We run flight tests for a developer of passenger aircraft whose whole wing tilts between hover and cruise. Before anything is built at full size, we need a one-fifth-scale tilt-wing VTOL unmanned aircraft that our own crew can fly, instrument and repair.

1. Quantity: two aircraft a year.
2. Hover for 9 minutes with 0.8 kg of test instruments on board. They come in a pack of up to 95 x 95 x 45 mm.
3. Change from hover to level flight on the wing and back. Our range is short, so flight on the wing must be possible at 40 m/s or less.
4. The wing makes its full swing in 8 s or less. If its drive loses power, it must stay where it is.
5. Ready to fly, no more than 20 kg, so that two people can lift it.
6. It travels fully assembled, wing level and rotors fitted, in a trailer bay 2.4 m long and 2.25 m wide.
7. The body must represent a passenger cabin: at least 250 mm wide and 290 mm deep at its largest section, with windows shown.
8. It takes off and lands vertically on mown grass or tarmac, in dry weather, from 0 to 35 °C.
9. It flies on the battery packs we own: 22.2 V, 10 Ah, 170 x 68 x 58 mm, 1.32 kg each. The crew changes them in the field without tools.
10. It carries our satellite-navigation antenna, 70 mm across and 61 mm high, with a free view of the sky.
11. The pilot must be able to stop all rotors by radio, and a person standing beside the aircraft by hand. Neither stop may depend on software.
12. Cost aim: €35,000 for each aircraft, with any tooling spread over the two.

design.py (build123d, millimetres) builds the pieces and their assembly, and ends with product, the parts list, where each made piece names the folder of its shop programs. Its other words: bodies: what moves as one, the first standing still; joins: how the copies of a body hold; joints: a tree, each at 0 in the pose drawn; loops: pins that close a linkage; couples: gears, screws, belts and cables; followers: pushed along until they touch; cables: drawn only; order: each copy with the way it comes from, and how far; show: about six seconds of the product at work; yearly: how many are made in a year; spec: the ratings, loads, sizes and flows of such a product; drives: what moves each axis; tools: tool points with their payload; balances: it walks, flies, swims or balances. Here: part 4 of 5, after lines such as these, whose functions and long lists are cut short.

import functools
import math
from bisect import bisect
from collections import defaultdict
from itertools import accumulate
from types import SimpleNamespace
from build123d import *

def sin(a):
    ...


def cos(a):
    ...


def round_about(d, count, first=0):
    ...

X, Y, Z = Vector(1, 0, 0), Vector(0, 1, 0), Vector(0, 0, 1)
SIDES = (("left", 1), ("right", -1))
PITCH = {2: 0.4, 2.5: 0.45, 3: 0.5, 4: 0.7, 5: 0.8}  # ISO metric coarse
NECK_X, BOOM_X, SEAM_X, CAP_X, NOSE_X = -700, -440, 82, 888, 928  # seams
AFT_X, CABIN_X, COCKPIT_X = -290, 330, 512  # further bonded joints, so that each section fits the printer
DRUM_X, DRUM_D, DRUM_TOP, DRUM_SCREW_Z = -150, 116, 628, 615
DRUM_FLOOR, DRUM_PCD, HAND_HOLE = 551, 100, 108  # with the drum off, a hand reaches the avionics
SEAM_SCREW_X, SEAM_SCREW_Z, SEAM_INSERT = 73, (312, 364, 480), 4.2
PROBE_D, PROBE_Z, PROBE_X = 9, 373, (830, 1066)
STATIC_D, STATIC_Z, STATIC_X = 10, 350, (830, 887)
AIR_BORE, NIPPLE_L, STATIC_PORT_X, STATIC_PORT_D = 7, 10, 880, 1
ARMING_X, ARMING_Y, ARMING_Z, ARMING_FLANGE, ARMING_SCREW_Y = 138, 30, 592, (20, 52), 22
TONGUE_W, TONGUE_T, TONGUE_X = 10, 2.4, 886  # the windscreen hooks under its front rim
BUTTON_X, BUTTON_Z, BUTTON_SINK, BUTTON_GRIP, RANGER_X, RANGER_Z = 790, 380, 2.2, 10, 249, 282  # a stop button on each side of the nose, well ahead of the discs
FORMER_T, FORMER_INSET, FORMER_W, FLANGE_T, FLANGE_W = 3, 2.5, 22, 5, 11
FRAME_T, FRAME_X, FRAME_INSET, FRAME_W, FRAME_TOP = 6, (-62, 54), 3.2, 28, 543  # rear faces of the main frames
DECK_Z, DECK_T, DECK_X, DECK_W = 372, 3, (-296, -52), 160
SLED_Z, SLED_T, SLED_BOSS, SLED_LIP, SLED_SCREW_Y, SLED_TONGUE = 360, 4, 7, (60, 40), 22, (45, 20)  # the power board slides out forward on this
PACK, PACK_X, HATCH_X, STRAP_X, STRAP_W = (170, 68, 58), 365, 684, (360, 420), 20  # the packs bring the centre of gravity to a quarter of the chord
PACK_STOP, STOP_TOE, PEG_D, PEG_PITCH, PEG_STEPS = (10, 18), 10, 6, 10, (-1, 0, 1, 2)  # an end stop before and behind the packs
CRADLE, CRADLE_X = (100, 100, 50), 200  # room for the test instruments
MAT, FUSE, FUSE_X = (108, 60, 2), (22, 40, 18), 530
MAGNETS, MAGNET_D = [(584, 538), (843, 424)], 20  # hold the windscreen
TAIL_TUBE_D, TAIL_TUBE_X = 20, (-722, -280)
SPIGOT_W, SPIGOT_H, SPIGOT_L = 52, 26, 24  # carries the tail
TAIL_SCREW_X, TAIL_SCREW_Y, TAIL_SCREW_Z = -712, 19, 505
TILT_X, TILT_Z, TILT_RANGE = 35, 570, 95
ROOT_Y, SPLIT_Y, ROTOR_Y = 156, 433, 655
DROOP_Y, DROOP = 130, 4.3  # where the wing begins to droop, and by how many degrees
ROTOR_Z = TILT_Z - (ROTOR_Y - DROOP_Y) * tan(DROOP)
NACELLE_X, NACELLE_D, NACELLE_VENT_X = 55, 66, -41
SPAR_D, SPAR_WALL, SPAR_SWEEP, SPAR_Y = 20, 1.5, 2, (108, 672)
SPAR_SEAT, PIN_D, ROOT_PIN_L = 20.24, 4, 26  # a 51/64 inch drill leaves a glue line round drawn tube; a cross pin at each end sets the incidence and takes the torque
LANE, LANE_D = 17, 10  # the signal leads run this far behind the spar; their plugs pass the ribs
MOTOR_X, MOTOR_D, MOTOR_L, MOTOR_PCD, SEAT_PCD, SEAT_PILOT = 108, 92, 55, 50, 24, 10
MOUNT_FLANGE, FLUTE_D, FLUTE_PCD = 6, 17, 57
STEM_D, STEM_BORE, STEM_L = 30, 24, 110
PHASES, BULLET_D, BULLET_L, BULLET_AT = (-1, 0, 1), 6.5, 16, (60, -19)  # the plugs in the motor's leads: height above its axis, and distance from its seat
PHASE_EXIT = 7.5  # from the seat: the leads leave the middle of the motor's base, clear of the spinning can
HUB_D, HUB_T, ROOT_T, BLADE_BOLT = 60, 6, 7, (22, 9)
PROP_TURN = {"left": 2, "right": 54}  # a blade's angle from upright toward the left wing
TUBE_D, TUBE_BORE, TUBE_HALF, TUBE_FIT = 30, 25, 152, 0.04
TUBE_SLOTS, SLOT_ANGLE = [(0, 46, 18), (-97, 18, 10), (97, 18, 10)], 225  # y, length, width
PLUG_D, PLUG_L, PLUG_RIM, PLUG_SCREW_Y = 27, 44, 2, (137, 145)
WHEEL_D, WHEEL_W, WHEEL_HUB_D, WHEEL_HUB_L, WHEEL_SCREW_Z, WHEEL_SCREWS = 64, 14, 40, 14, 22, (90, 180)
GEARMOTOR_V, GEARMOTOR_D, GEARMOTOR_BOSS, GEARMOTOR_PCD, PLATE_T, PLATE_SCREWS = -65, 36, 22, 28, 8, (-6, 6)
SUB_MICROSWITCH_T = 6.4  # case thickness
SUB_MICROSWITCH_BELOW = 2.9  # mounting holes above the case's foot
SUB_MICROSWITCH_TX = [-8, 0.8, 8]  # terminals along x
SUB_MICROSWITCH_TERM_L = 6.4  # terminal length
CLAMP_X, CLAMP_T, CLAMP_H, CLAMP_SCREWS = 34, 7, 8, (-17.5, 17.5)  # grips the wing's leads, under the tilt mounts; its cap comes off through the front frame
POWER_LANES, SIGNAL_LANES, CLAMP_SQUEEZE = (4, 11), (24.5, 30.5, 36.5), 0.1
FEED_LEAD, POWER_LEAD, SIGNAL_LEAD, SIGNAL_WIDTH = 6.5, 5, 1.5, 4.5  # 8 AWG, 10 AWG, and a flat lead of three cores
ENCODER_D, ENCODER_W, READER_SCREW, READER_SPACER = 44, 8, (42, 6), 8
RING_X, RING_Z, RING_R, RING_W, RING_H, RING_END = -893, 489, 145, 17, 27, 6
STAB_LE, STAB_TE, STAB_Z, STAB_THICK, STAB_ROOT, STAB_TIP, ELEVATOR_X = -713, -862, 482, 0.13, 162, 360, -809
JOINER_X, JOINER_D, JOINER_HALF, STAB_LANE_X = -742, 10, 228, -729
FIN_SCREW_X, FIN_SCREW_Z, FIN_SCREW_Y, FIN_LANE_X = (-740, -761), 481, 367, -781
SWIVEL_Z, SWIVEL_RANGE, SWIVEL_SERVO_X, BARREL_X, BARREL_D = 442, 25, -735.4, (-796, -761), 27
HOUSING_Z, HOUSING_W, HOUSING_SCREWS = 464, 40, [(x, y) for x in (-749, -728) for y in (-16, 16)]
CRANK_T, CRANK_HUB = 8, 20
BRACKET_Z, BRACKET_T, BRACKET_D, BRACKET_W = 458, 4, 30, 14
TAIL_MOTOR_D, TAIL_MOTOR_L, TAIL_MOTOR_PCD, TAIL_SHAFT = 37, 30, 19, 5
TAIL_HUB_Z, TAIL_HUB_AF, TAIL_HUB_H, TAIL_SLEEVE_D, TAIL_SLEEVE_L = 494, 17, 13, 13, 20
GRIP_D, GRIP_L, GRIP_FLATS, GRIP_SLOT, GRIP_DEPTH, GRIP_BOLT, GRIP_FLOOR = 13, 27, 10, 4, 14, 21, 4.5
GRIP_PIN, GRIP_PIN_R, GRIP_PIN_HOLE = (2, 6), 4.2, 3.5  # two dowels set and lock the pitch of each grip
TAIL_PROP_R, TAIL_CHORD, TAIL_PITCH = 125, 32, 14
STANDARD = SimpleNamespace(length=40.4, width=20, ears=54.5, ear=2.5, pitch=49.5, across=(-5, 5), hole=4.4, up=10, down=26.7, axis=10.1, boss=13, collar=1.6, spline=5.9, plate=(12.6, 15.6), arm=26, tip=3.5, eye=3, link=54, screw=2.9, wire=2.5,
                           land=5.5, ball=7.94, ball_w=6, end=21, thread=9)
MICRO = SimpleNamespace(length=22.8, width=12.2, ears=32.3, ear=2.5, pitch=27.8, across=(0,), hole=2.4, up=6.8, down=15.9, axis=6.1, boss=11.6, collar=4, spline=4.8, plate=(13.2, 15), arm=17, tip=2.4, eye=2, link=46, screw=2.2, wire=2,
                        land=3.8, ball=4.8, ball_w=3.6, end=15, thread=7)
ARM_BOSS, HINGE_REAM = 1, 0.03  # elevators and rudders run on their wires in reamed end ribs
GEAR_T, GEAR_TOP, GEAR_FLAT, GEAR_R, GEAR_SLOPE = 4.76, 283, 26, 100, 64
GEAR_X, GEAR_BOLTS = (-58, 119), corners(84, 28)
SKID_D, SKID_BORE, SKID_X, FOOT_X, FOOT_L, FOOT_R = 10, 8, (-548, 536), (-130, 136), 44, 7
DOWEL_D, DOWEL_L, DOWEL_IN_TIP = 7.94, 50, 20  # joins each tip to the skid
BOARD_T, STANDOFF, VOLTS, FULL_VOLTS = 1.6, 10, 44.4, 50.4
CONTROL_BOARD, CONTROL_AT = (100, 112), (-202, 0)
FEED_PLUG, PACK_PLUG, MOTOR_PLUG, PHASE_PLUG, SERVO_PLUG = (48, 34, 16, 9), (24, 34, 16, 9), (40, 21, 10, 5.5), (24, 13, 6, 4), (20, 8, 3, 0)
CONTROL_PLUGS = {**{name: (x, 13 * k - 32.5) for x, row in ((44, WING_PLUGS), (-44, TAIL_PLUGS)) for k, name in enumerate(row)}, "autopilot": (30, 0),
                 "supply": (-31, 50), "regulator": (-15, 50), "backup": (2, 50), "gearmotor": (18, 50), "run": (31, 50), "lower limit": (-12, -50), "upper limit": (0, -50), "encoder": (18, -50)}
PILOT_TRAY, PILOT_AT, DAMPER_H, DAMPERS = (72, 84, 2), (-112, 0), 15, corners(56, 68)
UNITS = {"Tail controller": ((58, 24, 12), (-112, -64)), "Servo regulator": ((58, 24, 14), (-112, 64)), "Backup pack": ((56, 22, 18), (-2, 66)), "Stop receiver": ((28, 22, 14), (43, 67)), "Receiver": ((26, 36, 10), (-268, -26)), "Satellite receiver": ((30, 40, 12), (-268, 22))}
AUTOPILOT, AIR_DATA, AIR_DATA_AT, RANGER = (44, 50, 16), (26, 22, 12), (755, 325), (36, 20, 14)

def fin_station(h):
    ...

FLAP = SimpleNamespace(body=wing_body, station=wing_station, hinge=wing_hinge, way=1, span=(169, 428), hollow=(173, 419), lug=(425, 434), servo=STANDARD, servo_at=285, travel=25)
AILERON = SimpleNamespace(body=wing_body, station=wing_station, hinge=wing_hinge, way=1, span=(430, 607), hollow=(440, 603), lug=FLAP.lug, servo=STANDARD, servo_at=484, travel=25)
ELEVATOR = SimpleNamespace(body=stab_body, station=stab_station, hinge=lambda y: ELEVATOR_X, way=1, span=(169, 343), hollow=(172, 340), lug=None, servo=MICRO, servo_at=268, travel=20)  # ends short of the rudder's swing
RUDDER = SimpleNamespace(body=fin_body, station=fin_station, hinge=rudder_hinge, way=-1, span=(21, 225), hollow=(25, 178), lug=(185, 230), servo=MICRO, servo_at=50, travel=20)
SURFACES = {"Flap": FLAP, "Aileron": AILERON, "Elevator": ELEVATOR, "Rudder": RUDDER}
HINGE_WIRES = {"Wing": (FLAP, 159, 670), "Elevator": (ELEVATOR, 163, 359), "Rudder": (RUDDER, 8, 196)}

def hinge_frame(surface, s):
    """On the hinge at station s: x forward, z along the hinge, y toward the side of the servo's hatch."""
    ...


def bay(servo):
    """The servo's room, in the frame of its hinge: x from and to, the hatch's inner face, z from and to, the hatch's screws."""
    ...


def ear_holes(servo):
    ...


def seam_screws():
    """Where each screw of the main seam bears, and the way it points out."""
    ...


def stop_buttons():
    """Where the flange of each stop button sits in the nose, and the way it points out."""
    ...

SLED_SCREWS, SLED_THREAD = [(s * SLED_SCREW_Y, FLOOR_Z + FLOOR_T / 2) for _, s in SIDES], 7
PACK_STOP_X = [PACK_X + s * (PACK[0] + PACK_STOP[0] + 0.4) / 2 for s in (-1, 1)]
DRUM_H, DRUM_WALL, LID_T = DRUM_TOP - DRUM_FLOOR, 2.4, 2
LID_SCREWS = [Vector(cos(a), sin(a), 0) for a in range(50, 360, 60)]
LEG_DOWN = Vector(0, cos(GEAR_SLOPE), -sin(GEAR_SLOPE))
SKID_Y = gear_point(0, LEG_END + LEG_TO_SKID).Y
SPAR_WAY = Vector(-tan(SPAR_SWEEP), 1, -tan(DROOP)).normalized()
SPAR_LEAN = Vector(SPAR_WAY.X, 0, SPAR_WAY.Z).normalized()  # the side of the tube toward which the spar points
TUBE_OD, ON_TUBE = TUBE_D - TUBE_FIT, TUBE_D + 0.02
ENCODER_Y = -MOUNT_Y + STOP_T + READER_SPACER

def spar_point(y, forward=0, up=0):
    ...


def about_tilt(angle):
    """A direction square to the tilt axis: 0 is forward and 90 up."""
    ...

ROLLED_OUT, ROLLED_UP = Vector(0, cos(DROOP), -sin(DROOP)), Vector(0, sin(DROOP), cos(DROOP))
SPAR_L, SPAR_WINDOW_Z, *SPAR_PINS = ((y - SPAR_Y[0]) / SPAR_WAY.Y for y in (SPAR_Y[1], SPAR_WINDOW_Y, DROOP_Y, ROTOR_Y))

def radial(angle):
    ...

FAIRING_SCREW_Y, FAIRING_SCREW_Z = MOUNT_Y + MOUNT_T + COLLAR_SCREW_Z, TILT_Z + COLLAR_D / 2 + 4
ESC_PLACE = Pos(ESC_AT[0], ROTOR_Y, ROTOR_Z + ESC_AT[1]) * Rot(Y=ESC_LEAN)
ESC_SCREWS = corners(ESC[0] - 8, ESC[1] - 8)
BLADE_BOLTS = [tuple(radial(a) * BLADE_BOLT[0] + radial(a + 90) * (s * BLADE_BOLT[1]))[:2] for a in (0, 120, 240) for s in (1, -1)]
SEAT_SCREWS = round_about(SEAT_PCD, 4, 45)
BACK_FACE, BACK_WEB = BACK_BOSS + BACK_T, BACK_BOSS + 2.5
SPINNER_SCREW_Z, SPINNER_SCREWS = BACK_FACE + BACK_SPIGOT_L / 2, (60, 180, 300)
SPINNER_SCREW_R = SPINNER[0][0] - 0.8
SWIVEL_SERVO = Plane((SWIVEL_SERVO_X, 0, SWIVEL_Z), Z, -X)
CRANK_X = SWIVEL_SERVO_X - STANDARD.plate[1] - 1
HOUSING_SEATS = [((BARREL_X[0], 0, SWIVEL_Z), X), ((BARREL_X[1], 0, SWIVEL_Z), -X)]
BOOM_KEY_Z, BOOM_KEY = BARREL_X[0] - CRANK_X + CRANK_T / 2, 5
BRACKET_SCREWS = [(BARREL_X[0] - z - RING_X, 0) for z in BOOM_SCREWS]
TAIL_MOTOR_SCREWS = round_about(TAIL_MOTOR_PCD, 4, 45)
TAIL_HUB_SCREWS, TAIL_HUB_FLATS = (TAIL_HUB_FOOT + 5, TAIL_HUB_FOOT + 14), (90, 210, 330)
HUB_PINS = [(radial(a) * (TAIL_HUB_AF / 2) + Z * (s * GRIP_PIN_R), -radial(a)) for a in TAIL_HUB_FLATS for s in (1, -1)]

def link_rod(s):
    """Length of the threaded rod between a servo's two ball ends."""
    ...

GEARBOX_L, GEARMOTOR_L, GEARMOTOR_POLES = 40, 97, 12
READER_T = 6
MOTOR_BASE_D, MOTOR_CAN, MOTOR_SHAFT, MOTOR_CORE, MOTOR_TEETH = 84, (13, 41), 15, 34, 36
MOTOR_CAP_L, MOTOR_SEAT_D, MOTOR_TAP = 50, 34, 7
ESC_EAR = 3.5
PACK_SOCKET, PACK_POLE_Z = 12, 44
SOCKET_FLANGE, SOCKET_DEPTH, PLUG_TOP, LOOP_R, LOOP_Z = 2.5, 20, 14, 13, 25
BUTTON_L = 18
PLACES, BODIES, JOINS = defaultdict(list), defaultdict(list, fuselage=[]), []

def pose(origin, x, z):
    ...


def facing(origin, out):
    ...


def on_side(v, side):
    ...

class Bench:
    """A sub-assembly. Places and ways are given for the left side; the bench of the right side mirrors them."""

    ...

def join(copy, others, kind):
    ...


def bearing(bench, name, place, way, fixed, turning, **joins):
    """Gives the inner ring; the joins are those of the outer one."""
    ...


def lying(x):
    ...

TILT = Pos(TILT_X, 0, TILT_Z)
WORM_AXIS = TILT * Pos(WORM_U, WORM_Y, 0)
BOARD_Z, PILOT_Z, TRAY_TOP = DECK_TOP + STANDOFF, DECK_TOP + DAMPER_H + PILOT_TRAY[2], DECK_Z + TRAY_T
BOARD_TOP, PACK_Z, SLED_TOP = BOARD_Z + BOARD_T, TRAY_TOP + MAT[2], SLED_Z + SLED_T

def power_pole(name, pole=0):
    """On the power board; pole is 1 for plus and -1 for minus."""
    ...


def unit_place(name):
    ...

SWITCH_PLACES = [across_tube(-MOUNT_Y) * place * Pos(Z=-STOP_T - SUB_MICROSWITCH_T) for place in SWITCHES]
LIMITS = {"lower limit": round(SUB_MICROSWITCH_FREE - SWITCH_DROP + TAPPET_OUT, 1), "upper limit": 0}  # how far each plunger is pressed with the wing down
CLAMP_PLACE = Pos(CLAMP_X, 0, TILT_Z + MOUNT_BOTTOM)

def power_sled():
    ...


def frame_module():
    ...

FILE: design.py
def landing_gear():
    gear = Bench("landing gear")
    arch = gear.put("Gear arch")
    for name, s in SIDES:
        skid = Bench(f"{name} skid", side=s)
        runner = skid.put("Skid", facing((SKID_X[0], SKID_Y, FOOT_R), X))
        for x, way in zip(FOOT_X, (-450, 450)):
            skid.put("Foot", pose((x, SKID_Y, FOOT_R), X, -LEG_DOWN), X * way, glue=[runner, arch])
        for tip, x, out in zip(("Skid heel", "Skid nose"), SKID_X, (-X, X)):
            end = Vector(x, SKID_Y, FOOT_R)
            dowel = skid.put("Skid dowel", facing(end + out * DOWEL_IN_TIP, -out), out * 40, glue=runner)
            skid.put(tip, pose(end, out, Z), out * 35, glue=dowel)
        gear.take(skid, on_side(LEG_DOWN, s) * 30)
    return gear


def forward_fuselage():
    bench = Bench("forward fuselage")
    cabin = bench.put("Cabin")
    bench.drive("Insert M4x6", [facing(at - out * SEAM_INSERT, out) for at, out in seam_screws()], press=cabin)
    socket = Pos(ARMING_X, ARMING_Y, ARMING_Z)
    bench.put("Arming socket", socket, Z * 45, also=[("Arming plug", socket)])
    bench.drive("Tapping screw 2.2x9.5", [socket * Pos(0, s * ARMING_SCREW_Y, SOCKET_FLANGE) for s in (1, -1)], 30)
    bench.put("Rangefinder", Pos(RANGER_X, 0, RANGER_Z), [Z * 130, X * 120], glue=cabin)
    first = bench.put("Cabin former", lying(CABIN_X - FORMER_T / 2), X * 20, glue=cabin)
    middle = bench.put("Forward cabin", way=X * 20, glue=[cabin, first])
    second = bench.put("Cockpit former", lying(COCKPIT_X - FORMER_T / 2), X * 20, glue=middle)
    tray = bench.put("Battery tray", Pos(Z=DECK_Z), X * 430, glue=[cabin, first, second])
    for _, s in SIDES:
        bench.put("Pack mat", Pos(PACK_X, s * PACK[1] / 2, TRAY_TOP), [Z * 5, X * 220], glue=tray)
    cradle = bench.put("Payload cradle", Pos(CRADLE_X, 0, TRAY_TOP), [Z * 3, X * -220], glue=tray)
    bench.put("Payload strap", Pos(CRADLE_X, 0, DECK_Z), "tied", tie=[cradle, tray])
    nose = Bench("nose")
    cockpit = nose.put("Cockpit")
    nose.put("Air data unit", Pos(AIR_DATA_AT[0], 0, AIR_DATA_AT[1]), Z * 200, glue=cockpit)
    for at, out in stop_buttons():
        nose.put("Safety button", facing(at, out), out * 30)
        nose.put("Button nut", facing(at - out * BUTTON_GRIP, -out), out * -15)
    nose.drive("Magnet", [Pos(x, 0, z - 3) for x, z in MAGNETS], 40, glue=cockpit)
    nose.put("Nose cap", way=X * 20, glue=cockpit)
    for name, x, z in (("Probe", PROBE_X[0], PROBE_Z), ("Static tube", STATIC_X[0], STATIC_Z)):
        inlet, place = Bench(name.lower()), pose((x, 0, z), -Z, X)
        pipe = inlet.put(name, place)
        inlet.put("Hose nipple", place, X * -15, glue=pipe)
        nose.take(inlet, X * 120)
        join(pipe, cockpit, "glue")
    nose.put("Probe tip", facing((PROBE_X[1], 0, PROBE_Z), X), X * 15, glue="Probe-1")
    bench.take(nose, X * 60)
    join(cockpit, [middle, second], "glue")
    for name, s in SIDES:
        bench.put(f"Rear window {name}", way=Y * (s * 30), glue=cabin)
        bench.put(f"Front window {name}", way=Y * (s * 30), glue=middle)
    return bench


def drum():
    bench, place = Bench("drum"), Pos(DRUM_X, 0, DRUM_FLOOR)
    can = bench.put("Drum", place, Z * 70)
    bench.drive("Tapping screw 2.9x9.5", [place * Pos(x, y, LID_T) for x, y in round_about(DRUM_PCD, 3)], 90)
    bench.put("Antenna", place * Pos(Z=LID_T), Z * 90, glue=can)
    bench.put("Drum lid", Pos(DRUM_X, 0, DRUM_TOP), Z * 30)
    bench.drive("Tapping screw 2.2x6.5", [facing(Vector(DRUM_X, 0, DRUM_SCREW_Z) + out * (DRUM_D / 2 - 1.2), out) for out in LID_SCREWS], 12)
    return bench.steps


LINKAGES = []


def fit_servo(bench, title, name):
    """The servo of one surface on its hatch, and the pushrod to the horn."""
    surface, label = SURFACES[title], f"{name} {title.lower()}"
    s, b, frame = surface.servo, bay(surface.servo), hinge_frame(surface, surface.servo_at)
    size, here, arm, link = "Servo" if s is STANDARD else "Micro servo", frame.location, f"{label} servo", f"{label} pushrod"
    hatch = Bench(f"{label} hatch", bench.body, bench.side)
    hatch.put(f"{title} hatch {name}")
    unit = hatch.put(f"{size} case", here * Pos(X=s.link), frame.y_dir * -45, also=[(f"{size} output", here * Pos(X=s.link) * Rot(Z=90), arm)])
    hatch.drive("Tapping screw 2.9x9.5" if s is STANDARD else "Tapping screw 2.2x9.5", [here * Pos(s.link + x, y, s.ear) for x, y in ear_holes(s)], 15)
    bench.take(hatch, frame.y_dir * 40)
    bench.drive("Tapping screw 2.2x6.5", [here * facing((x, b.seat, z), Y) for x, z in b.screws], 15)
    z, named = s.plate[1] + ARM_BOSS + s.ball_w / 2, lambda piece: piece if s is STANDARD else f"Micro {piece.lower()}"
    pushrod = Bench(link, link, bench.side)
    pushrod.put(named("Threaded rod"), here * facing(((s.link + link_rod(s)) / 2, s.arm, z), X))
    for x, way, body in ((0, -1, label), (s.link, 1, arm)):
        eye = here * pose((x, s.arm, z), Y, X * way)
        pushrod.put("Nut" if s is STANDARD else "Small nut", eye * facing(Z * -s.end, -Z), frame.x_dir * (way * 15))
        pushrod.put(named("Rod end"), eye, frame.x_dir * (way * 15), also=[(named("Rod end ball"), eye, body)])
    bench.take(pushrod, frame.z_dir * 15)
    bolts = [(s.link, arm, "M3x10", None), (0, label, "M3x16", "Lock nut")] if s is STANDARD else [(s.link, arm, "M2x10", "Small nut"), (0, label, "M2x10", "Small nut")]
    for x, body, screw, nut in bolts:
        bench.drive(f"Cap screw {screw}", [here * Pos(x, s.arm, z + s.ball_w / 2)], 20, body)
        if nut:
            bench.drive(nut, [here * facing((x, s.arm, s.plate[0]), -Z)], 10, body)
    at = lambda x, y: list(on_side(frame.from_local_coords((x, y, z)), bench.side))
    axis = list(on_side(frame.z_dir, bench.side) * bench.side)
    LINKAGES.append(SimpleNamespace(name=label, arm=arm, link=link, on=bench.body, unit=unit, servo=s, travel=surface.travel, axis=axis, hinge=at(0, 0), output=at(s.link, 0), pin=at(s.link, s.arm), horn=at(0, s.arm)))


def fit_hinge_wire(bench, title, holders):
    surface, s0, s1 = HINGE_WIRES[title]
    a, b = (hinge_frame(surface, s).origin for s in (s0, s1))
    bench.put(f"{title} hinge wire", facing(a, b - a), (b - a).normalized() * ((b - a).length + 70), glue=holders)  # only a drop of glue, which a twist with pliers breaks


MOTOR_PLACE = pose((MOTOR_X, ROTOR_Y, ROTOR_Z), ROLLED_OUT, X)


def bullet_place(phase):
    return MOTOR_PLACE * Pos(phase * (BULLET_D + 0.5), *BULLET_AT)


def rotor_place(name, s):
    turn = s * PROP_TURN[name]
    return pose((MOTOR_X, ROTOR_Y, ROTOR_Z), (0, sin(turn), cos(turn)), X)


def motor_pod(name, s):
    bench, spin, body = Bench(f"{name} motor pod", "wing", s), rotor_place(name, s), f"{name} rotor"
    mount = bench.put("Motor mount", MOTOR_PLACE)
    bench.put("Motor base", MOTOR_PLACE, X * 30, also=[("Motor stator", MOTOR_PLACE), ("Motor can red" if s > 0 else "Motor can green", spin, body), ("Motor cap", spin, body)])
    bench.drive("Cap screw M4x12", [MOTOR_PLACE * facing((x, y, -MOUNT_FLANGE), -Z) for x, y in round_about(MOTOR_PCD, 4, 45)])
    return bench, mount, bench.put("Mount sleeve", pose((NACELLE_X, ROTOR_Y, ROTOR_Z), ROLLED_UP, X), X * -110, glue=mount)


def wing_half(name, s):
    bench = Bench(f"{name} wing", "wing", s)
    root = pose(spar_point(SPAR_Y[0]), SPAR_WAY * SPAR_WAY.X - X, SPAR_WAY)
    spar = bench.put("Spar", root)
    bench.put("Spar liner", root * Pos(Z=SPAR_WINDOW_Z), Plane(root).x_dir * 20, glue=spar)
    plug = bench.put(f"Spar plug {name}", TILT * pose(Y * TUBE_HALF, SPAR_LEAN, Y), SPAR_WAY * -60, glue=spar)
    bench.drive(f"Dowel pin 4x{ROOT_PIN_L}", [facing(spar_point(DROOP_Y) - ROLLED_UP * (ROOT_PIN_L / 2), ROLLED_UP)], 35, press=plug)
    bench.put("Spar bush", root, SPAR_WAY * -20, glue=spar)
    inner = bench.put(f"Inner wing {name}", way=SPAR_WAY * 540, glue=spar)
    tip = Bench(f"{name} wing tip", "wing", s)
    outer = tip.put(f"Outer wing {name}")
    pod, mount, cover = motor_pod(name, s)
    tip.take(pod, X * 80)
    join(outer, [mount, cover], "glue")
    bench.take(tip, SPAR_WAY * 260)
    join(spar, [outer, mount], "glue")
    join(inner, outer, "glue")
    bench.drive(f"Dowel pin 4x{STEM_D}", [facing(spar_point(ROTOR_Y) + ROLLED_UP * (STEM_D / 2), -ROLLED_UP)], 60, press=mount)  # through the controller's bay
    bench.put("Main controller", ESC_PLACE, Plane(ESC_PLACE).z_dir * -25)
    bench.drive("Tapping screw 2.2x9.5", [ESC_PLACE * facing((x, y, -ESC_EAR), -Z) for x, y in ESC_SCREWS])
    for title in ("Flap", "Aileron"):
        bench.put(f"{title} {name}", way=hinge_frame(FLAP, FLAP.servo_at).x_dir * -100, body=f"{name} {title.lower()}")
    fit_hinge_wire(bench, "Wing", [inner, outer])
    for title in ("Flap", "Aileron"):
        fit_servo(bench, title, name)
    return bench


def fit_proprotor(bench, name, s):
    side = Bench(name, "wing", s)
    for phase in PHASES:
        side.put("Bullet plug", bullet_place(phase), Z * 30)
    side.body, hub = f"{name} rotor", rotor_place(name, s) * Pos(Z=MOTOR_L)
    side.put("Rotor hub", hub, X * 30)
    side.drive("Countersunk screw M4x12", [hub * Pos(x, y, HUB_T) for x, y in SEAT_SCREWS])
    side.drive(f"Blade {name}", [hub * Pos(Z=HUB_T + ROOT_T / 2) * Rot(Z=a) for a in (0, 120, 240)])
    back = hub * Pos(Z=HUB_T + ROOT_T)
    side.put("Backplate", back, X * 20)
    side.drive("Cap screw M4x18", [back * Pos(x, y, BACK_WEB) for x, y in BLADE_BOLTS], 35)
    side.put("Spinner", back * Pos(Z=BACK_FACE), X * 20)
    side.drive("Countersunk screw M3x8", [back * facing(radial(a) * SPINNER_SCREW_R + Z * SPINNER_SCREW_Z, radial(a)) for a in SPINNER_SCREWS], 15)
    bench.steps += side.steps


TAIL_MOTOR_PLACE, TAIL_BLADE_TURN = Pos(RING_X, 0, BRACKET_Z), 60


def tail_rotor():
    bench, hub = Bench("tail rotor", "tail rotor"), Pos(RING_X, 0, TAIL_HUB_Z) * Rot(Z=TAIL_BLADE_TURN)
    place = hub * Rot(Z=-TAIL_HUB_FLATS[0])
    holder = bench.put("Tail hub", place)
    bench.drive("Dowel pin 2x6", [place * facing(at + along * (GRIP_PIN[1] / 2), -along) for at, along in HUB_PINS], 12, press=holder)
    for a in TAIL_HUB_FLATS:
        grip = hub * Rot(Z=a - TAIL_HUB_FLATS[0]) * pose(X * (TAIL_HUB_AF / 2), (0, -sin(TAIL_PITCH), cos(TAIL_PITCH)), X)
        bench.drive("Blade grip", [grip])
        bench.drive("Cap screw M3x10", [grip * Pos(Z=GRIP_FLOOR)], 40)
        bench.drive("Tail blade", [grip])
        bench.drive("Cap screw M3x16", [grip * facing((GRIP_FLATS / 2, 0, GRIP_BOLT), X)])
        bench.drive("Lock nut", [grip * facing((-GRIP_FLATS / 2, 0, GRIP_BOLT), -X)], 10)
    return bench, [hub * facing((TAIL_SHAFT / 2 - 0.5 + 5, 0, z), X) for z in TAIL_HUB_SCREWS]


def swivel():
    bench, s = Bench("swivel"), STANDARD
    housing = bench.put("Swivel housing")
    rings = [bearing(bench, "6801", facing(*seat_at), way, None, "tail boom", glue=housing) for seat_at, way in zip(HOUSING_SEATS, (X * -15, [X * 7, Z * -60]))]
    crank = pose((CRANK_X, 0, SWIVEL_Z), Z, -X)
    bench.put("Crank", crank, Z * -60, "tail boom")
    bench.put("Boom", pose((BARREL_X[0], 0, SWIVEL_Z), Z, -X), X * -55, "tail boom", glue=rings)
    bench.drive("Set screw M3x5", [crank * facing((BOOM_KEY + 5, 0, CRANK_T / 2), X)], 20, "tail boom")
    here = SWIVEL_SERVO.location
    unit = bench.put("Servo case", here, X * 30, also=[("Servo output", here * Rot(Z=180), "tail boom")])
    bench.drive("Tapping screw 2.9x9.5", [here * facing((x, y, 0), -Z) for x, y in ear_holes(s)], 45)
    bench.drive("Cap screw M3x12", [crank * Pos(-s.arm, 0, CRANK_T)], body="tail boom")
    motor = Bench("tail motor", "tail boom")
    motor.put("Tail motor base", TAIL_MOTOR_PLACE, also=[("Tail motor bell", TAIL_MOTOR_PLACE * Rot(Z=TAIL_BLADE_TURN), "tail rotor")])
    motor.put("Motor bracket", TAIL_MOTOR_PLACE, Z * 55)
    motor.drive("Cap screw M3x8", [TAIL_MOTOR_PLACE * Pos(x, y, BRACKET_T) for x, y in TAIL_MOTOR_SCREWS])
    bench.take(motor, Z * 45)
    bench.drive("Cap screw M3x20", [TAIL_MOTOR_PLACE * Pos(x, y, BRACKET_T) for x, y in BRACKET_SCREWS], body="tail boom")
    rotor, set_screws = tail_rotor()
    bench.take(rotor, Z * 50)
    bench.drive("Set screw M3x5", set_screws, 25, "tail rotor")
    return bench, unit


# the plugs that part the leads at each screwed joint; x runs from the supply to the load, or forward
LEAD_Z, PLUG_PITCH = 408, SERVO_PLUG[2] + 1
FEED_PLUG_PLACE = Pos(FRAME_X[1] + 4, power_pole("packs").Y, LEAD_Z)
MOTOR_PLUG_PLACES = {name: Pos(-24, s * 12, LEAD_Z) * Rot(X=90 + s * 90) for name, s in SIDES}
PACK_PLUG_PLACES = {s: Pos(PACK_X + PACK[0] / 2 + PACK_SOCKET, s * PACK[1] / 2, PACK_Z + PACK_POLE_Z) for _, s in SIDES}
ROOT_PLUG_PLACES = {k: TILT * pose(Y * 122 + about_tilt(200) * 20 + about_tilt(110) * (k * PLUG_PITCH), Y, about_tilt(110)) for k in (-1, 0, 1)}
TAIL_PLUG_PLACES = {k: Pos(NECK_X - 16, 0, STAB_Z + k * PLUG_PITCH) for k in (-1.5, -0.5, 0.5, 1.5)}
SWIVEL_PLUG_PLACE, PHASE_PLUG_PLACE = Pos(NECK_X + 10, 0, 456), Pos(NECK_X - 40, -18, 397)
FIN_PLUG_PLACE = pose((FIN_LANE_X, STAB_TIP - 24, STAB_Z), Y, Z)


def tail():
    bench = Bench("tail")
    ring = bench.put("Tail ring")
    bench.drive("Insert M3x4", [facing((x, y, HOUSING_Z), -Z) for x, y in HOUSING_SCREWS], 40, press=ring)
    joiner = bench.put("Stab joiner", facing((JOINER_X, -JOINER_HALF, STAB_Z), Y), Y * 410, glue=ring)
    for name, s in SIDES:
        half = Bench(f"{name} tailplane", side=s)
        stab = half.put(f"Stabiliser {name}")
        half.drive("Insert M4x6", [facing((x, STAB_TIP, FIN_SCREW_Z), Y) for x in FIN_SCREW_X], press=stab)
        half.put(f"Elevator {name}", way=X * -70, body=f"{name} elevator")
        fit_hinge_wire(half, "Elevator", stab)
        fit_servo(half, "Elevator", name)
        fin = Bench(f"{name} fin", side=s)
        fixed = fin.put(f"Fin {name}")
        fin.put(f"Rudder {name}", way=hinge_frame(RUDDER, RUDDER.servo_at).x_dir * -80, body=f"{name} rudder")
        fit_hinge_wire(fin, "Rudder", fixed)
        fit_servo(fin, "Rudder", name)
        half.put("Servo plug", FIN_PLUG_PLACE, Y * 35)
        half.take(fin, Y * 25)
        half.drive("Button screw M4x12", [facing((x, FIN_SCREW_Y, FIN_SCREW_Z), Y) for x in FIN_SCREW_X])
        bench.take(half, Y * (s * 80))
        join(stab, [ring, joiner], "glue")
    drive, unit = swivel()
    bench.take(drive, Z * -90)
    bench.drive("Cap screw M3x8", [facing((x, y, HOUSING_Z - 4), -Z) for x, y in HOUSING_SCREWS], 65)
    return bench, unit


def fit_wings(bench):
    """Each half brings its motor leads; they are drawn through the tube, laid in the open clamp and plugged through the front frame."""
    for name, s in SIDES:
        bench.take(wing_half(name, s), Y * (s * 60))
        root = Bench(name, "wing", s)
        root.drive("Button screw M3x5", [TILT * facing(Y * y - SPAR_LEAN * (TUBE_OD / 2), -SPAR_LEAN) for y in PLUG_SCREW_Y])
        for place in ROOT_PLUG_PLACES.values():
            root.put("Servo plug", place, [about_tilt(200) * 6, about_tilt(110) * 70])
        bench.steps += root.steps
        bench.put("Motor plug", MOTOR_PLUG_PLACES[name], X * 130)
    bench.put("Lead clamp cap", CLAMP_PLACE, [X * 8, Y * -18, X * 70])
    bench.drive("Tapping screw 2.9x13", [CLAMP_PLACE * facing((CLAMP_T, y, -CLAMP_H / 2), X) for y in CLAMP_SCREWS], 70)


def fit_tail(bench):
    for place in (*TAIL_PLUG_PLACES.values(), SWIVEL_PLUG_PLACE):
        bench.put("Servo plug", place, X * -45)
    rear, swivel_servo = tail()
    bench.take(rear, X * -40)
    bench.drive("Cap screw M4x16", [Pos(TAIL_SCREW_X, s * TAIL_SCREW_Y, TAIL_SCREW_Z) for _, s in SIDES])
    bench.put("Phase plug", PHASE_PLUG_PLACE, Z * -30)
    return swivel_servo


def fit_packs(bench):
    tray, by_hatch = "Battery tray-1", lambda x, lift: [Z * lift, X * (HATCH_X - x), Z * 220]
    for x, turn in zip(PACK_STOP_X, (0, 180)):
        bench.put("Pack stop", Pos(x, 0, TRAY_TOP) * Rot(Z=turn), by_hatch(x, 10))
    packs = [bench.put("Pack", Pos(PACK_X, s * PACK[1] / 2, PACK_Z), by_hatch(PACK_X, PACK_STOP[1])) for _, s in SIDES]
    for x in STRAP_X:
        bench.put("Strap", Pos(x, 0, DECK_Z), "tied", tie=[*packs, tray])  # closed by hook and loop
    bench.put("Main fuse", Pos(FUSE_X, 0, TRAY_TOP), by_hatch(FUSE_X, 5), glue=tray)  # on hook-and-loop tape: it comes out with the packs' link
    for place in PACK_PLUG_PLACES.values():
        bench.put("Pack plug", place, [X * (HATCH_X - place.position.X), Z * 220])


def aircraft():
    """Every lead is laid and plugged while the front frame and the drum's hand hole are open."""
    bench = Bench("aircraft")
    centre = bench.put("Centre section")
    bench.take(frame_module(), X * 400)
    join(centre, ["Rear frame-1", "Front frame-1", "Gear spacer-1", "Gear spacer-2"], "glue")
    first = bench.put("Aft former", lying(AFT_X - FORMER_T / 2), X * -20, glue=[centre, "Deck-1"])
    aft = bench.put("Aft section", way=X * -20, glue=[centre, first])
    second = bench.put("Boom former", lying(BOOM_X - FORMER_T / 2), X * -20, glue=aft)
    backbone = bench.put("Tail tube", facing((TAIL_TUBE_X[0], 0, STAB_Z), X), X * -180, glue=[first, second])
    boom = bench.put("Tail boom", way=X * -300, glue=[aft, second, backbone])
    bench.drive("Insert M4x6", [Pos(TAIL_SCREW_X, s * TAIL_SCREW_Y, STAB_Z + SPIGOT_H / 2) for _, s in SIDES], press=boom)
    bench.put("Saddle", way=Z * -30, glue=centre)
    bench.take(landing_gear(), Z * -40)
    bench.drive("Cap screw M5x50", [facing((x, y, GEAR_TOP - GEAR_T), -Z) for x, y in GEAR_BOLTS], 60)
    bench.take(power_sled(), X * 160)
    bench.drive("Cap screw M3x10", [facing((FRAME_X[1] + FRAME_T + SLED_T, y, z), X) for y, z in SLED_SCREWS], 35)
    fit_wings(bench)
    swivel_servo = fit_tail(bench)
    bench.put("Feed plug", FEED_PLUG_PLACE, X * 60)
    bench.take(forward_fuselage(), X * 60)
    bench.drive("Countersunk screw M4x12", [facing(at, out) for at, out in seam_screws()])
    bench.put("Fairing", way=Z * 80, body="wing")
    bench.drive("Cap screw M3x8", [Pos(TILT_X, s * FAIRING_SCREW_Y, FAIRING_SCREW_Z) for _, s in SIDES], 35, "wing")
    bench.steps += drum()
    for name, s in SIDES:
        fit_proprotor(bench, name, s)
    fit_packs(bench)
    hatch = Bench("hatch")
    glass = hatch.put("Windscreen")
    upper = hatch.drive("Magnet", [facing((x, 0, z + 3), -Z) for x, z in MAGNETS], glue=glass)
    bench.take(hatch, [about_tilt(152) * 30, Z * 150], turn={"at": [TONGUE_X - 7, 0, 438], "axis": list(Y), "angle": 10})
    for k, magnet in enumerate(upper, 1):
        join(magnet, f"Magnet-{k}", "magnet")
    return bench.steps, swivel_servo


ORDER, SWIVEL_UNIT = aircraft()


def copies(name, piece):
    return [place * piece for place in PLACES[name]]


# ================================================================ pieces
PAINT, DARK, GLAZING = "#a9b1bd paint", "#454b58 paint", "#14141c paint"
ALU, HARD_ALU, PLY = "aluminium 6061-T6", "aluminium 7075-T6", ("plywood", "plywood")


def both(*names):
    return [f"{name} {side}" for name in names for side, _ in SIDES]


MADE = {
    ("PA12", PAINT): ["Tail boom", "Aft section", "Centre section", "Cabin", "Forward cabin", "Cockpit", "Nose cap", "Fairing", "Mount sleeve", "Tail ring", "Swivel housing",
                      *both("Inner wing", "Outer wing", "Flap", "Aileron", "Flap hatch", "Aileron hatch", "Stabiliser", "Fin", "Elevator", "Rudder", "Elevator hatch", "Rudder hatch")],
    ("PA12", DARK): ["Spinner", "Saddle", "Foot"],
    ("PA12", GLAZING): ["Windscreen", *both("Rear window", "Front window")],
    ("PA12", "black plastic"): ["Drum", "Drum lid", "Tube grommet", "Signal grommet", "Spar liner", "Spar bush", "Grease cover", "Lead clamp", "Lead clamp cap", "Power sled", "Pack stop", "Payload cradle", "Gear spacer"],
    PLY: ["Boom former", "Aft former", "Cabin former", "Cockpit former", "Rear frame", "Front frame", "Deck", "Battery tray"],
    ("phenolic laminate", "brown plastic"): ["Pilot tray"],
    ("rubber", "black rubber"): ["Stop pad", "Pack mat"],
    ("FR4", "green plastic"): ["Power board", "Control board"],
    (ALU, DARK): ["Gear arch"],
    (HARD_ALU, "#e3c81e paint"): ["Probe"],
    (HARD_ALU, "aluminium"): ["Wing tube", "Spar"],
    (ALU, "black paint"): ["Static tube", "Skid nose", "Skid heel"],
    (ALU, "aluminium"): ["Tail tube", "Gear floor", "Skid dowel", "Collar", "Coupling", "Worm block", "Gearmotor plate", *both("Spar plug", "Tilt mount"), "Stop fork", "Stop block",
                         "Motor mount", "Rotor hub", "Backplate", "Stab joiner", "Boom", "Crank", "Motor bracket", "Tail hub", "Blade grip"],
    ("brass C360", "brass"): ["Probe tip", "Hose nipple"],
    ("stainless steel 304", "stainless steel"): ["Wing hinge wire", "Elevator hinge wire", "Rudder hinge wire"],
}
STANDARDS = {"Cap screw": "ISO4762", "Button screw": "ISO7380", "Countersunk screw": "ISO10642", "Set screw": "ISO4026", "Tapping screw": "TAPPING", "Insert": "INSERT", "Dowel pin": "ISO2338"}


def taps(d, points, z0, z1, pitch=None, male=False):
    return [{"male": male, "d": d, "pitch": pitch or PITCH[d], "from": [x, y, z0], "to": [x, y, z1]} for x, y in points]


def unit(name, **parts):
    """parts: piece = (material, finish, grams, threads)."""
    return {piece.replace("_", " "): {"bought": name, "material": p[0], "finish": p[1], "grams": p[2], **({"threads": p[3]} if p[3:] else {})} for piece, p in parts.items()}


BLACK, CENTRE = "black plastic", [(0, 0)]
BOUGHT = {
    **{name: {"bought": f"{standard} {name.split()[-1]}"} for name in PLACES for kind, standard in STANDARDS.items() if name.startswith(kind)},
    **{f"Bearing {size} {ring} ring": {"bought": f"BEARING {size}"} for size in ("6000", "6801") for ring in ("inner", "outer")},
    "Nut": {"bought": "ISO4032 M3"}, "Small nut": {"bought": "ISO4032 M2"}, "Lock nut": {"bought": "ISO10511 M3"}, "Washer": {"bought": "ISO7089 M4"}, "Magnet": {"bought": f"MAGNET {MAGNET_D}x3"},
    "Threaded rod": {"bought": f"ROD M3x{link_rod(STANDARD)}"}, "Micro threaded rod": {"bought": f"ROD M2x{link_rod(MICRO)}"},
    **unit("worm shaft, module 1.5, one start, 25 pitch diameter, hardened, flanks and journals ground", Worm=("alloy steel 42CrMo4, hardened", "ground steel", 130)),
    **unit("throated worm wheel, module 1.5, 40 teeth, 35 N m, bored 30, two set screw holes",
           Worm_wheel=("aluminium bronze", "bronze", 290, [{"male": False, "d": 5, "pitch": PITCH[5], "from": list(radial(a) * (WHEEL_HUB_D / 2) + Z * WHEEL_SCREW_Z), "to": list(radial(a) * (TUBE_D / 2) + Z * WHEEL_SCREW_Z)} for a in WHEEL_SCREWS])),
    **unit("thin section bearing 30 x 42 x 7, radial, 2.9 kN", Bearing_6806_outer_ring=("bearing steel", "ground steel", 14), Bearing_6806_inner_ring=("bearing steel", "ground steel", 11)),
    **unit("brass hexagon standoff M3 x 10, tapped through", Standoff=("brass", "brass", 1.7, taps(3, CENTRE, 0, STANDOFF))),
    **unit("round spacer M3 x 8, 6 across, nylon", Reader_spacer=("PA6", "white plastic", 0.2)),
    **unit("silicone gel mount 12 x 15 M4, 0.6 N/mm, two tapped holes", Damper=("silicone rubber", "black rubber", 3, taps(4, CENTRE, 0, 4) + taps(4, CENTRE, DAMPER_H, DAMPER_H - 4))),
    **unit("steel rod end M3, tapped shank, ball bore 3", Rod_end=("zinc steel", "zinc steel", 4.5, taps(3, CENTRE, -STANDARD.end, STANDARD.thread + 1 - STANDARD.end)), Rod_end_ball=("bearing steel", "chrome", 1.5)),
    **unit("nylon ball link M2, tapped shank, ball bore 2", Micro_rod_end=("PA6", BLACK, 0.3, taps(2, CENTRE, -MICRO.end, MICRO.thread + 1 - MICRO.end)), Micro_rod_end_ball=("brass", "brass", 0.3)),
    **unit("digital hobby servo 40 x 20, metal gears, 6.8 V, 2 N m, with 26 mm aluminium arm", Servo_case=("pa6, glass-filled", BLACK, 59), Servo_output=("aluminium", "aluminium", 4, taps(3, [(STANDARD.arm, 0)], STANDARD.plate[1] + ARM_BOSS, STANDARD.plate[0]))),
    **unit("micro hobby servo 23 x 12, metal gears, 6.8 V, 0.18 N m, with 17 mm arm", Micro_servo_case=("pa6, glass-filled", BLACK, 12.7), Micro_servo_output=("pom", "white plastic", 1.1)),
    **unit("planetary gear motor, 36 mm, ratio 51, 12 V, 3 A, 106 rpm, 1.5 N m", Gearmotor=("steel and zinc", "steel", 400, taps(3, round_about(GEARMOTOR_PCD, 4, 45), 0, -7)), Gearmotor_shaft=("steel C45", "steel", 11)),
    **unit("subminiature microswitch 20 x 10 x 6.4, long-stroke plunger with 2.5 overtravel, 2 A 30 V, solder", Sub_microswitch_case=("pbt", BLACK, 1.3), Sub_microswitch_plunger=("pbt", "red plastic", 0.02), Sub_microswitch_terminals=("brass", "silver-plated", 0.28)),
    **unit("magnetic encoder ring 44, bore 30, absolute 12 bit", Encoder_ring=("ferrite in rubber on aluminium", "dark grey plastic", 18)),
    **unit("magnetic encoder reader, absolute 12 bit, 5 V", Encoder_reader=("PA6", BLACK, 6)),
    **unit("brushless outrunner motor 8025, 135 KV, 44.4 V, 3 kW, 80 A, 4.4 N m steady", Motor_base=("aluminium", "polished aluminium", 140, taps(4, round_about(MOTOR_PCD, 4, 45), 0, MOTOR_TAP)), Motor_stator=("copper and electrical steel", "copper", 360),
           Motor_can_red=("steel and magnets", "#a3202c paint", 195), Motor_can_green=("steel and magnets", "#14584c paint", 195), Motor_cap=("aluminium and steel", "polished aluminium", 95, taps(4, SEAT_SCREWS, MOTOR_L, MOTOR_L - MOTOR_TAP - 1))),
    **unit("carbon propeller blade 27.5 x 14 inch, clockwise", Blade_left=("carbon fibre epoxy", "#121214 paint", 48)),
    **unit("carbon propeller blade 27.5 x 14 inch, anticlockwise", Blade_right=("carbon fibre epoxy", "#121214 paint", 48)),
    **unit("helicopter tail blade 95 mm, root 4, bolt 3", Tail_blade=("carbon fibre epoxy", "white paint", 6)),
    **unit("brushless outrunner motor 2814, 300 KV, 44.4 V, 500 W, shaft 5", Tail_motor_base=("aluminium, copper and steel", "aluminium", 65, taps(3, TAIL_MOTOR_SCREWS, 0, -5)), Tail_motor_bell=("steel and magnets", "black paint", 45)),
    **unit("brushless speed controller 60 V 80 A, with settable current limits, opto input, finned case, with input capacitors", Main_controller=("aluminium", "black paint", 85)),
    **unit("brushless speed controller 60 V 30 A, opto input, reversing", Tail_controller=("aluminium", "black paint", 35)),
    **unit("switching regulator, 60 V in, 6.8 V 15 A out", Servo_regulator=("aluminium", "blue paint", 40)),
    **unit("LiFe backup pack 2S 6.6 V 850 mAh 25 C with protection and thermistor", Backup_pack=("cells in shrink sleeve", "green plastic", 50)),
    **unit("radio receiver 2.4 GHz, 5 V", Receiver=("ABS", BLACK, 18)),
    **unit("stop receiver 434 MHz with relay, fixed-logic decoder without firmware, latching on two keys, with hand transmitter, 5 V", Stop_receiver=("ABS", BLACK, 15)),
    **unit("satellite receiver with compass, 5 V", Satellite_receiver=("ABS", "grey plastic", 22)),
    **unit("satellite antenna 70 mm, active, 5 V", Antenna=("ABS", "white plastic", 90)),
    **unit("autopilot with inertial unit and barometer, 5 V 2 W", Autopilot=("ABS", "orange plastic", 60)),
    **unit("air data unit, differential pressure 1 kPa, 5 V", Air_data_unit=("ABS", BLACK, 10)),
    **unit("laser rangefinder 40 m, 5 V", Rangefinder=("ABS", BLACK, 16)),
    **unit("lithium polymer pack 6S 22.2 V 10 Ah 25 C with protection and thermistor, keyed 150 A socket", Pack=("cells in shrink sleeve", "#23407a plastic", 1320)),
    **{name: {"bought": f"hook-and-loop strap 20 x {length}", "material": "nylon fabric webbing", "finish": "red fabric", "grams": length / 50, "flexible": True} for name, length in (("Strap", 600), ("Payload strap", 450))},
    **unit("slow bolt-down fuse 100 A 58 V, at least 10 s at 140 A, in a covered in-line holder", Main_fuse=("PA6 and copper", BLACK, 35)),
    **unit("keyed anti-spark arming socket with loop plug, 8 mm contacts, 150 A", Arming_socket=("PA6", BLACK, 22), Arming_plug=("PA6", BLACK, 30)),
    **unit("keyed two-pole plug and socket, 8 mm contacts, 150 A", Feed_plug=("PA6 and brass", BLACK, 40)),
    **unit("keyed two-pole plug, 8 mm contacts, 150 A", Pack_plug=("PA6 and brass", BLACK, 20)),
    **unit("XT90 keyed plug and socket, 90 A", Motor_plug=("PA6 and brass", "yellow plastic", 15)),

    **unit("MR30 keyed three-pole plug and socket, 15 A, 30 A peak", Phase_plug=("PA6 and brass", BLACK, 3)),
    **unit("keyed three-pole servo plug and socket with latch, 3 A", Servo_plug=("PA6 and brass", BLACK, 0.8)),
    **unit("latching stop button 12 mm, red, normally closed, 60 V 0.1 A", Safety_button=("PA6", "red plastic", 5, taps(12, CENTRE, 0, -BUTTON_L, 0.75, True))),
    **unit("thin panel nut M12x0.75, hexagon 14, 2 thick, brass", Button_nut=("brass", "brass", 1, taps(12, CENTRE, 0, 2, 0.75))),
    **unit("bullet plug and socket 4 mm, 100 A, in a sleeve", Bullet_plug=("brass in PVC", "#2fbf8f plastic", 3)),
    **unit("carbon fibre tube 10 x 8", Skid=("carbon fibre epoxy", "#1c1c1e paint", 48)),
}

# ================================================================ cables
RED, DARK_LEAD, SIGNAL, SHEATH = "red rubber", "black rubber", "orange plastic", "grey plastic"
POLES = ((RED, 1), (DARK_LEAD, -1))


def lead(d, finish, points, body="fuselage", then=None, side=1):
    """then: a second body and the points on it."""
    marks = [(name, on_side(Vector(p), side)) for name, run in ((body, points), then or (body, ())) for p in run]
    legs = [b - a for (_, a), (_, b) in zip(marks, marks[1:])]
    ways = [(a + b).normalized() for a, b in zip([legs[0], *legs], [*legs, legs[-1]])]
    return {"d": d, "finish": finish, "through": [[name, [round(c, 1) for c in p], [round(c, 3) for c in way]] for (name, p), way in zip(marks, ways)]}


def power_pad(name, pole=0, rise=12):
    """Upward from the power board."""
    return [power_pole(name, pole) + Z * z for z in (0, rise)]


def off_plug(place, size, end, pole=0, out=6):
    """Out of the near (0) or far (1) end of a plug in a lead; plus lies on its -y side."""
    return [(place * Pos(end * size[0] + (2 * end - 1) * x, -pole * size[3], 0)).position for x in (0, out)]


def control_plug(name, dx=0, rise=16):
    x, y = CONTROL_PLUGS[name]
    return [Vector(CONTROL_AT[0] + x + dx, y, BOARD_TOP + z) for z in (0, rise)]


def unit_end(name, way, dy=0):
    """Out of the front (1) or rear (-1) of a module."""
    length, _, high = UNITS[name][0]
    return [(unit_place(name) * Pos(way * (length / 2 + out), dy, high / 2 + out / 8)).position for out in (0, 8)]


def autopilot_port(way, y):
    return [Vector(PILOT_AT[0] + way * (AUTOPILOT[0] / 2 + out), y, PILOT_Z + AUTOPILOT[2] / 2 + out / 4) for out in (10, 0)]


def in_tube(y, out, across=0):
    return TILT.position + Y * y + about_tilt(SLOT_ANGLE) * out + about_tilt(SLOT_ANGLE - 90) * across


def on_controller(x, y, z):
    return (ESC_PLACE * Pos(x, y, z)).position


def to_servo(surface):
    s = surface.servo
    return [hinge_frame(surface, surface.servo_at).from_local_coords((s.link + s.axis + out, -1.5, 4 - s.down + aside)) for out, aside in ((11, -3 * surface.way), (4, 0), (0, 0))]


def in_clamp(y):
    """Through the lead clamp, and into the bow that the wing's tilt takes up."""
    return [(CLAMP_PLACE * Pos(x, y, z)).position for x, z in ((0, -CLAMP_H - 5), (0, -CLAMP_H - 1), (0, 1), (0, 8), (-26, 52))]


def wing_leads(name, s):
    mirror_back = lambda points: [on_side(p, s) for p in points]
    for finish, pole in POLES:
        k, plug, lane = 2.7 * pole, MOTOR_PLUG_PLACES[name], POWER_LANES[pole > 0]
        yield lead(POWER_LEAD, finish, [*power_pad(f"{name} motor", pole, 18), *off_plug(plug, MOTOR_PLUG, 0, pole, 3)[::-1]])
        inside = [in_tube(7, 27, k), in_tube(9.5, 14, k), in_tube(24, 0, k), in_tube(45, -2, k), in_tube(82, -2, k), *(spar_point(y, -4.7 * pole) for y in (104, DROOP_Y, 150))]  # either side of the root pin
        inside += [spar_point(y, ahead, k) for y, ahead in ((200, -k), (260, 0), (568, 0), (592, -7), (614, -20))]
        inside += [on_controller(-24 + 1.5 * k, y, z) for y, z in ((-18, 19), (-5, 11), (-2, 0))]
        yield lead(POWER_LEAD, finish, [*mirror_back(off_plug(plug, MOTOR_PLUG, 1, pole, 3)), (CLAMP_X - 3, lane + 2, LEAD_Z + 13), *in_clamp(lane)], then=("wing", inside), side=s)
    lane = lambda k, *ys: [spar_point(y, -LANE - 0.6, 1.8 * k) for y in ys]
    ends = {"flap": [*lane(-1, 235), *to_servo(FLAP)], "aileron": [*lane(0, 300, 436), *to_servo(AILERON)], "motor": [*lane(1, 300, 560), spar_point(610, -30, 0), *(on_controller(-31, y, z) for y, z in ((-20, 11), (-13, 6), (-12, 0)))]}
    for k, (load, end) in enumerate(ends.items(), -1):
        start = [*mirror_back(control_plug(f"{name} {load}")), (-140, 22 - 2 * k, 424), (-60, 30 - 2 * k, 428), (CLAMP_X - 18, 30 - 5 * k, 425), *in_clamp(SIGNAL_LANES[1 - k])]
        inside = [in_tube(y, out, 1.8 * k) for y, out in ((16, 26), (17, 14), (25, 8.5), (86, 7.5), (97, 13.5), (107, 20))]
        yield lead(SIGNAL_LEAD, SIGNAL, start, then=("wing", [*inside, *off_plug(ROOT_PLUG_PLACES[k], SERVO_PLUG, 0, out=3)[::-1]]), side=s)
        yield lead(SIGNAL_LEAD, SIGNAL, [*off_plug(ROOT_PLUG_PLACES[k], SERVO_PLUG, 1, out=2), *lane(k, 155, 165), *end], "wing", side=s)
    for k in PHASES:
        at = lambda x, y, z: Vector(x, ROTOR_Y + y, ROTOR_Z + z)
        x, y, plug = 35.5 + 4.6 * k, 0.8 + 4.3 * k, bullet_place(k)
        ends = [(plug * Pos(Z=z)).position for z in (-4, 0, BULLET_L, BULLET_L + 3)]
        yield lead(4, DARK_LEAD, [on_controller(x - 11, 13, 0), at(x, 21, -9), at(x, 21.5, 6), at(x - 2 * k, 11 + k, 19), at(47, y, 22.5), at(64, y, 22.5), at(78, y + 1.5, 34), at(79, y + 2 + k, 51), *ends[:2]], "wing", side=s)
        yield lead(4, DARK_LEAD, [*ends[2:], *((MOTOR_PLACE * Pos(5 * k, up, z)).position for up, z in ((MOTOR_BASE_D / 2 + 8, PHASE_EXIT - 0.5), (MOTOR_BASE_D / 2 - 0.3, PHASE_EXIT)))], "wing", side=s)


def tail_leads():
    neck = lambda k, end: off_plug(TAIL_PLUG_PLACES[k], SERVO_PLUG, end, out=4)
    for name, s in SIDES:
        fin = lambda x, h, out=0: fin_station(h)[0](x, out)
        ends = {"elevator": to_servo(ELEVATOR), "rudder": [(-733, 262, STAB_Z), (-744, 305, STAB_Z), (-772, 322, STAB_Z), *off_plug(FIN_PLUG_PLACE, SERVO_PLUG, 0, out=3)[::-1]]}
        for k, (load, end) in zip((-1, 1), ends.items()):
            level = k + s / 2
            way = [(-252, 5, 462), *((x, 2, STAB_Z + 2 * level) for x in (TAIL_TUBE_X[1] + 6, -500))]
            yield lead(SIGNAL_LEAD, SIGNAL, [*(on_side(p, s) for p in control_plug(f"{name} {load}")), *way, *neck(level, 1)[::-1]], side=s)
            yield lead(SIGNAL_LEAD, SIGNAL, [*neck(level, 0), *((STAB_LANE_X, y, STAB_Z + k * up) for y, up in ((12, 2), (120, 1), (JOINER_HALF + 2, 1))), *end], side=s)
        yield lead(SIGNAL_LEAD, SIGNAL, [*off_plug(FIN_PLUG_PLACE, SERVO_PLUG, 1, out=1), fin(FIN_LANE_X, 7), fin(FIN_LANE_X, 18, 1.5), fin(-770, 56, 1.5), *to_servo(RUDDER)], side=s)
    servo = [SWIVEL_SERVO.from_local_coords((STANDARD.axis + up, 0, 4 - STANDARD.down - ahead)) for up, ahead in ((5.5, 7), (3, 1), (0, 0))]
    yield lead(SIGNAL_LEAD, SIGNAL, [*control_plug("swivel"), (AFT_X, 4, 425), (BOOM_X, 2, 435), (-600, 0, 448), *off_plug(SWIVEL_PLUG_PLACE, SERVO_PLUG, 1)[::-1]])
    yield lead(SIGNAL_LEAD, SIGNAL, [*off_plug(SWIVEL_PLUG_PLACE, SERVO_PLUG, 0, out=4), *servo])
    for k in PHASES:
        beside = lambda *points: [Vector(p) + Y * (2.7 * k) for p in points]
        way = beside((-170, -63, 390), (-230, -58, 402), (AFT_X, -35, 412), (BOOM_X, -20, 425), (-650, -14, 447), (-679, -14, 444), (-687, -14, 428), (-697, -16, 407))
        yield lead(2.5, DARK_LEAD, [*unit_end("Tail controller", -1, 3 * k), *way, *off_plug(PHASE_PLUG_PLACE, PHASE_PLUG, 1, -k, 3)[::-1]])
        motor = [Vector(RING_X, 0, BRACKET_Z - 4.5) + radial(-42 + 9 * k) * (TAIL_MOTOR_D / 2 + out) - Z * (out / 4) for out in (9, 0)]
        yield lead(2.5, DARK_LEAD, [*off_plug(PHASE_PLUG_PLACE, PHASE_PLUG, 0, -k), *beside((-785, -17, 405), (-803, -16, 420))], then=("tail boom", [*beside((-848, -17, 443)), *motor]))
    yield lead(SIGNAL_LEAD, SIGNAL, [*unit_end("Tail controller", -1, 9), (-160, -52, 405), (-225, -14, 420), *control_plug("tail motor")[::-1]])


def supply_leads():
    pack = lambda s, pole, *way: [off_plug(PACK_PLUG_PLACES[s], PACK_PLUG, 1, pole)[0] + Vector(x, 0, z) for x, z in ((0, 0), (3, 0), *way)]
    back_over = lambda s, pole: pack(s, pole, (18, 6), (24, 21), (18, 36), (3, 42), (-170, 38))
    socket = lambda s: [Vector(ARMING_X, ARMING_Y + s * FEED_PLUG[3], ARMING_Z - SOCKET_DEPTH - z) for z in (0, 30)]
    feed = lambda pole: off_plug(FEED_PLUG_PLACE, FEED_PLUG, 1, pole)[::-1]
    for _, s in SIDES:  # the outer poles are linked through the fuse
        yield lead(FEED_LEAD, RED, [*pack(s, -s, (28, -10)), *((FUSE_X - out / 8, s * (FUSE[1] / 2 + out), TRAY_TOP + FUSE[2] / 2 + out / 8) for out in (8, 0))])
    yield lead(FEED_LEAD, RED, [*back_over(1, 1), (175, 36, 480), *socket(1)[::-1]])
    yield lead(FEED_LEAD, RED, [*socket(-1), (148, -8, 492), (146, -36, 440), *feed(1)])
    yield lead(FEED_LEAD, DARK_LEAD, [*back_over(-1, -1), (170, -20, 454), (132, -18, 418), *feed(-1)])
    for finish, pole in POLES:
        yield lead(FEED_LEAD, finish, [*power_pad("packs", pole, 14), *off_plug(FEED_PLUG_PLACE, FEED_PLUG, 0, pole, 2)[::-1]])
        yield lead(2.5, finish, [*power_pad("tail motor", pole, 16), (-58, -54 - 3 * pole, 400), *unit_end("Tail controller", 1, -4 * pole)[::-1]])
        yield lead(2, finish, [*power_pad("regulator", pole, 16), (-58, 48 + 3 * pole, 400), *unit_end("Servo regulator", 1, 4 * pole)[::-1]])
        yield lead(1.6, finish, [*power_pad("control board", pole, 24), (-62, -34 + pole, 418), (-150, 38 + pole, 418), (-218, 42 + pole, 416), *control_plug("supply", -3.75 * pole)[::-1]])
        yield lead(2, finish, [*unit_end("Servo regulator", -1, 3 * pole), (-200, 58 + 1.2 * pole, 408), *control_plug("regulator", -2.5 * pole)[::-1]])
        yield lead(2, finish, [*unit_end("Backup pack", -1, 3 * pole), (-52, 68 + 1.2 * pole, 386), (-75, 68 + 1.2 * pole, 398), (-150, 62 + 1.2 * pole, 404), (-188, 54 + 1.2 * pole, 413), *control_plug("backup", -2.5 * pole)[::-1]])
        terminal = (WORM_AXIS * Pos(pole * GEARMOTOR_POLES, 0, GEARMOTOR_V - GEARMOTOR_L - 6)).position
        yield lead(1.6, finish, [terminal, terminal - Z * 6, (44, 56 + pole, 394), (-60, 58 + pole, 409), (-170, 45 + pole, 410), *control_plug("gearmotor", -2 * pole)[::-1]])


def sensor_leads():
    down = lambda k: [(68, -46 + k, 508), (54, -54 + k, 456), (46, -54 + k, 434), (24, -54 + k, 422), (-60, -52 + k, 416), (-165, -52 + k, 416)]
    for n, (name, place) in enumerate(zip(LIMITS, SWITCH_PLACES)):
        for k, x in enumerate(SUB_MICROSWITCH_TX[::2]):
            start = [(place * Pos(x, -SUB_MICROSWITCH_BELOW - SUB_MICROSWITCH_TERM_L - out, SUB_MICROSWITCH_T / 2)).position for out in (0, 3)]
            inner = (k == 0) == (n == 0)  # these two pass between the reader's spacers
            past = (TILT * Pos(*((29.7 + (1 - 2 * n) * 0.5, -55.5, -29.7 + (1 - 2 * n) * 0.5) if inner else (42, -55.5, -36) if n == 0 else (29, -55.5, -44)))).position
            yield lead(1, SHEATH, [*start, past, (TILT_X + 37, -51 + n, TILT_Z - 47 + k), *down(1.2 * (2 * n + k)), *control_plug(name, 2.5 * k - 1.25)[::-1]])
    reader = [TILT.position + Y * (ENCODER_Y + READER_T / 2) + about_tilt(315) * (READER_SCREW[0] + out) for out in (4, 10)]
    yield lead(2.5, SHEATH, [*reader, *down(7), *control_plug("encoder")[::-1]])
    behind = lambda k, up: [(pose(at, Z - out * out.Z, out) * Pos(up, 0, -BUTTON_L - z)).position for at, out in stop_buttons()[k:k + 1] for z in (0, 10)]
    yield lead(2.5, SHEATH, [*behind(0, -2.2), (735, 34, 350), (COCKPIT_X, 10, 328), (CABIN_X, 12, 328), (110, 12, 330), (86, 40, 350), (70, 68, 388), (34, 62, 408), *power_pad("stop", 0, 16)[::-1]])
    yield lead(2.5, SHEATH, [*behind(0, 2.2), (770, 0, 374), *behind(1, 0)[::-1]])  # puts the two stop buttons in series
    aft = lambda k: [(110, -12 + k, 330), (86, -40 + k, 350), (70, -60 + k, 385), (20, -60 + k, 408), (-56, -22 + k, 412), *autopilot_port(1, -14 + 2 * k)]
    yield lead(2.5, SHEATH, [*((RANGER_X - RANGER[0] / 2 - x, 0, RANGER_Z + 7 + x / 8) for x in (0, 12)), *aft(1.5)])
    x, z = AIR_DATA_AT[0], AIR_DATA_AT[1] + AIR_DATA[2] / 2
    yield lead(2.5, SHEATH, [*((x - AIR_DATA[0] / 2 - out, 0, z) for out in (0, 15)), (COCKPIT_X, -8, 328), (CABIN_X, -12, 328), *aft(-1.5)])
    for y, high in ((5, PROBE_Z), (-5, STATIC_Z)):  # total and static pressure; each hose is pushed 7 mm over its nipple
        yield lead(4, "clear", [(PROBE_X[0] - NIPPLE_L, 0, high), (PROBE_X[0] - NIPPLE_L - 7, 0, high), (x + AIR_DATA[0] / 2 + 9, y, z + 2), (x + AIR_DATA[0] / 2, y, z)])
    top = lambda name, dx=0: [(unit_place(name) * Pos(dx, 0, UNITS[name][0][2] + z)).position for z in (0, 16)]
    yield lead(2.5, DARK_LEAD, [*((DRUM_X, 0, DRUM_FLOOR + z) for z in (LID_T + 4, -12)), (-225, 24, 460), *top("Satellite receiver", -6)[::-1]])
    for name, y in (("Satellite receiver", 13), ("Receiver", -13)):
        yield lead(2.5, SHEATH, [*top(name, 6), (-235, y, 428), (-170, y, 424), *autopilot_port(-1, y)])
    yield lead(4, SHEATH, [*control_plug("autopilot", 0, 12), (-162, 0, 412), *autopilot_port(-1, 0)])
    yield lead(2, SHEATH, [*power_pad("sense", 0, 18), (6, 34, 418), (-56, 14, 420), *autopilot_port(1, 6)])
    yield lead(2, SHEATH, [*((unit_place("Stop receiver") * Pos(-7, -6, UNITS["Stop receiver"][0][2] + z)).position for z in (0, 6)), (24, 50, 387), *power_pad("kill", 0, 10)[::-1]])
    yield lead(2, SHEATH, [*power_pad("run", 0, 16), (-56, 42, 410), (-155, 50, 414), *control_plug("run")[::-1]])
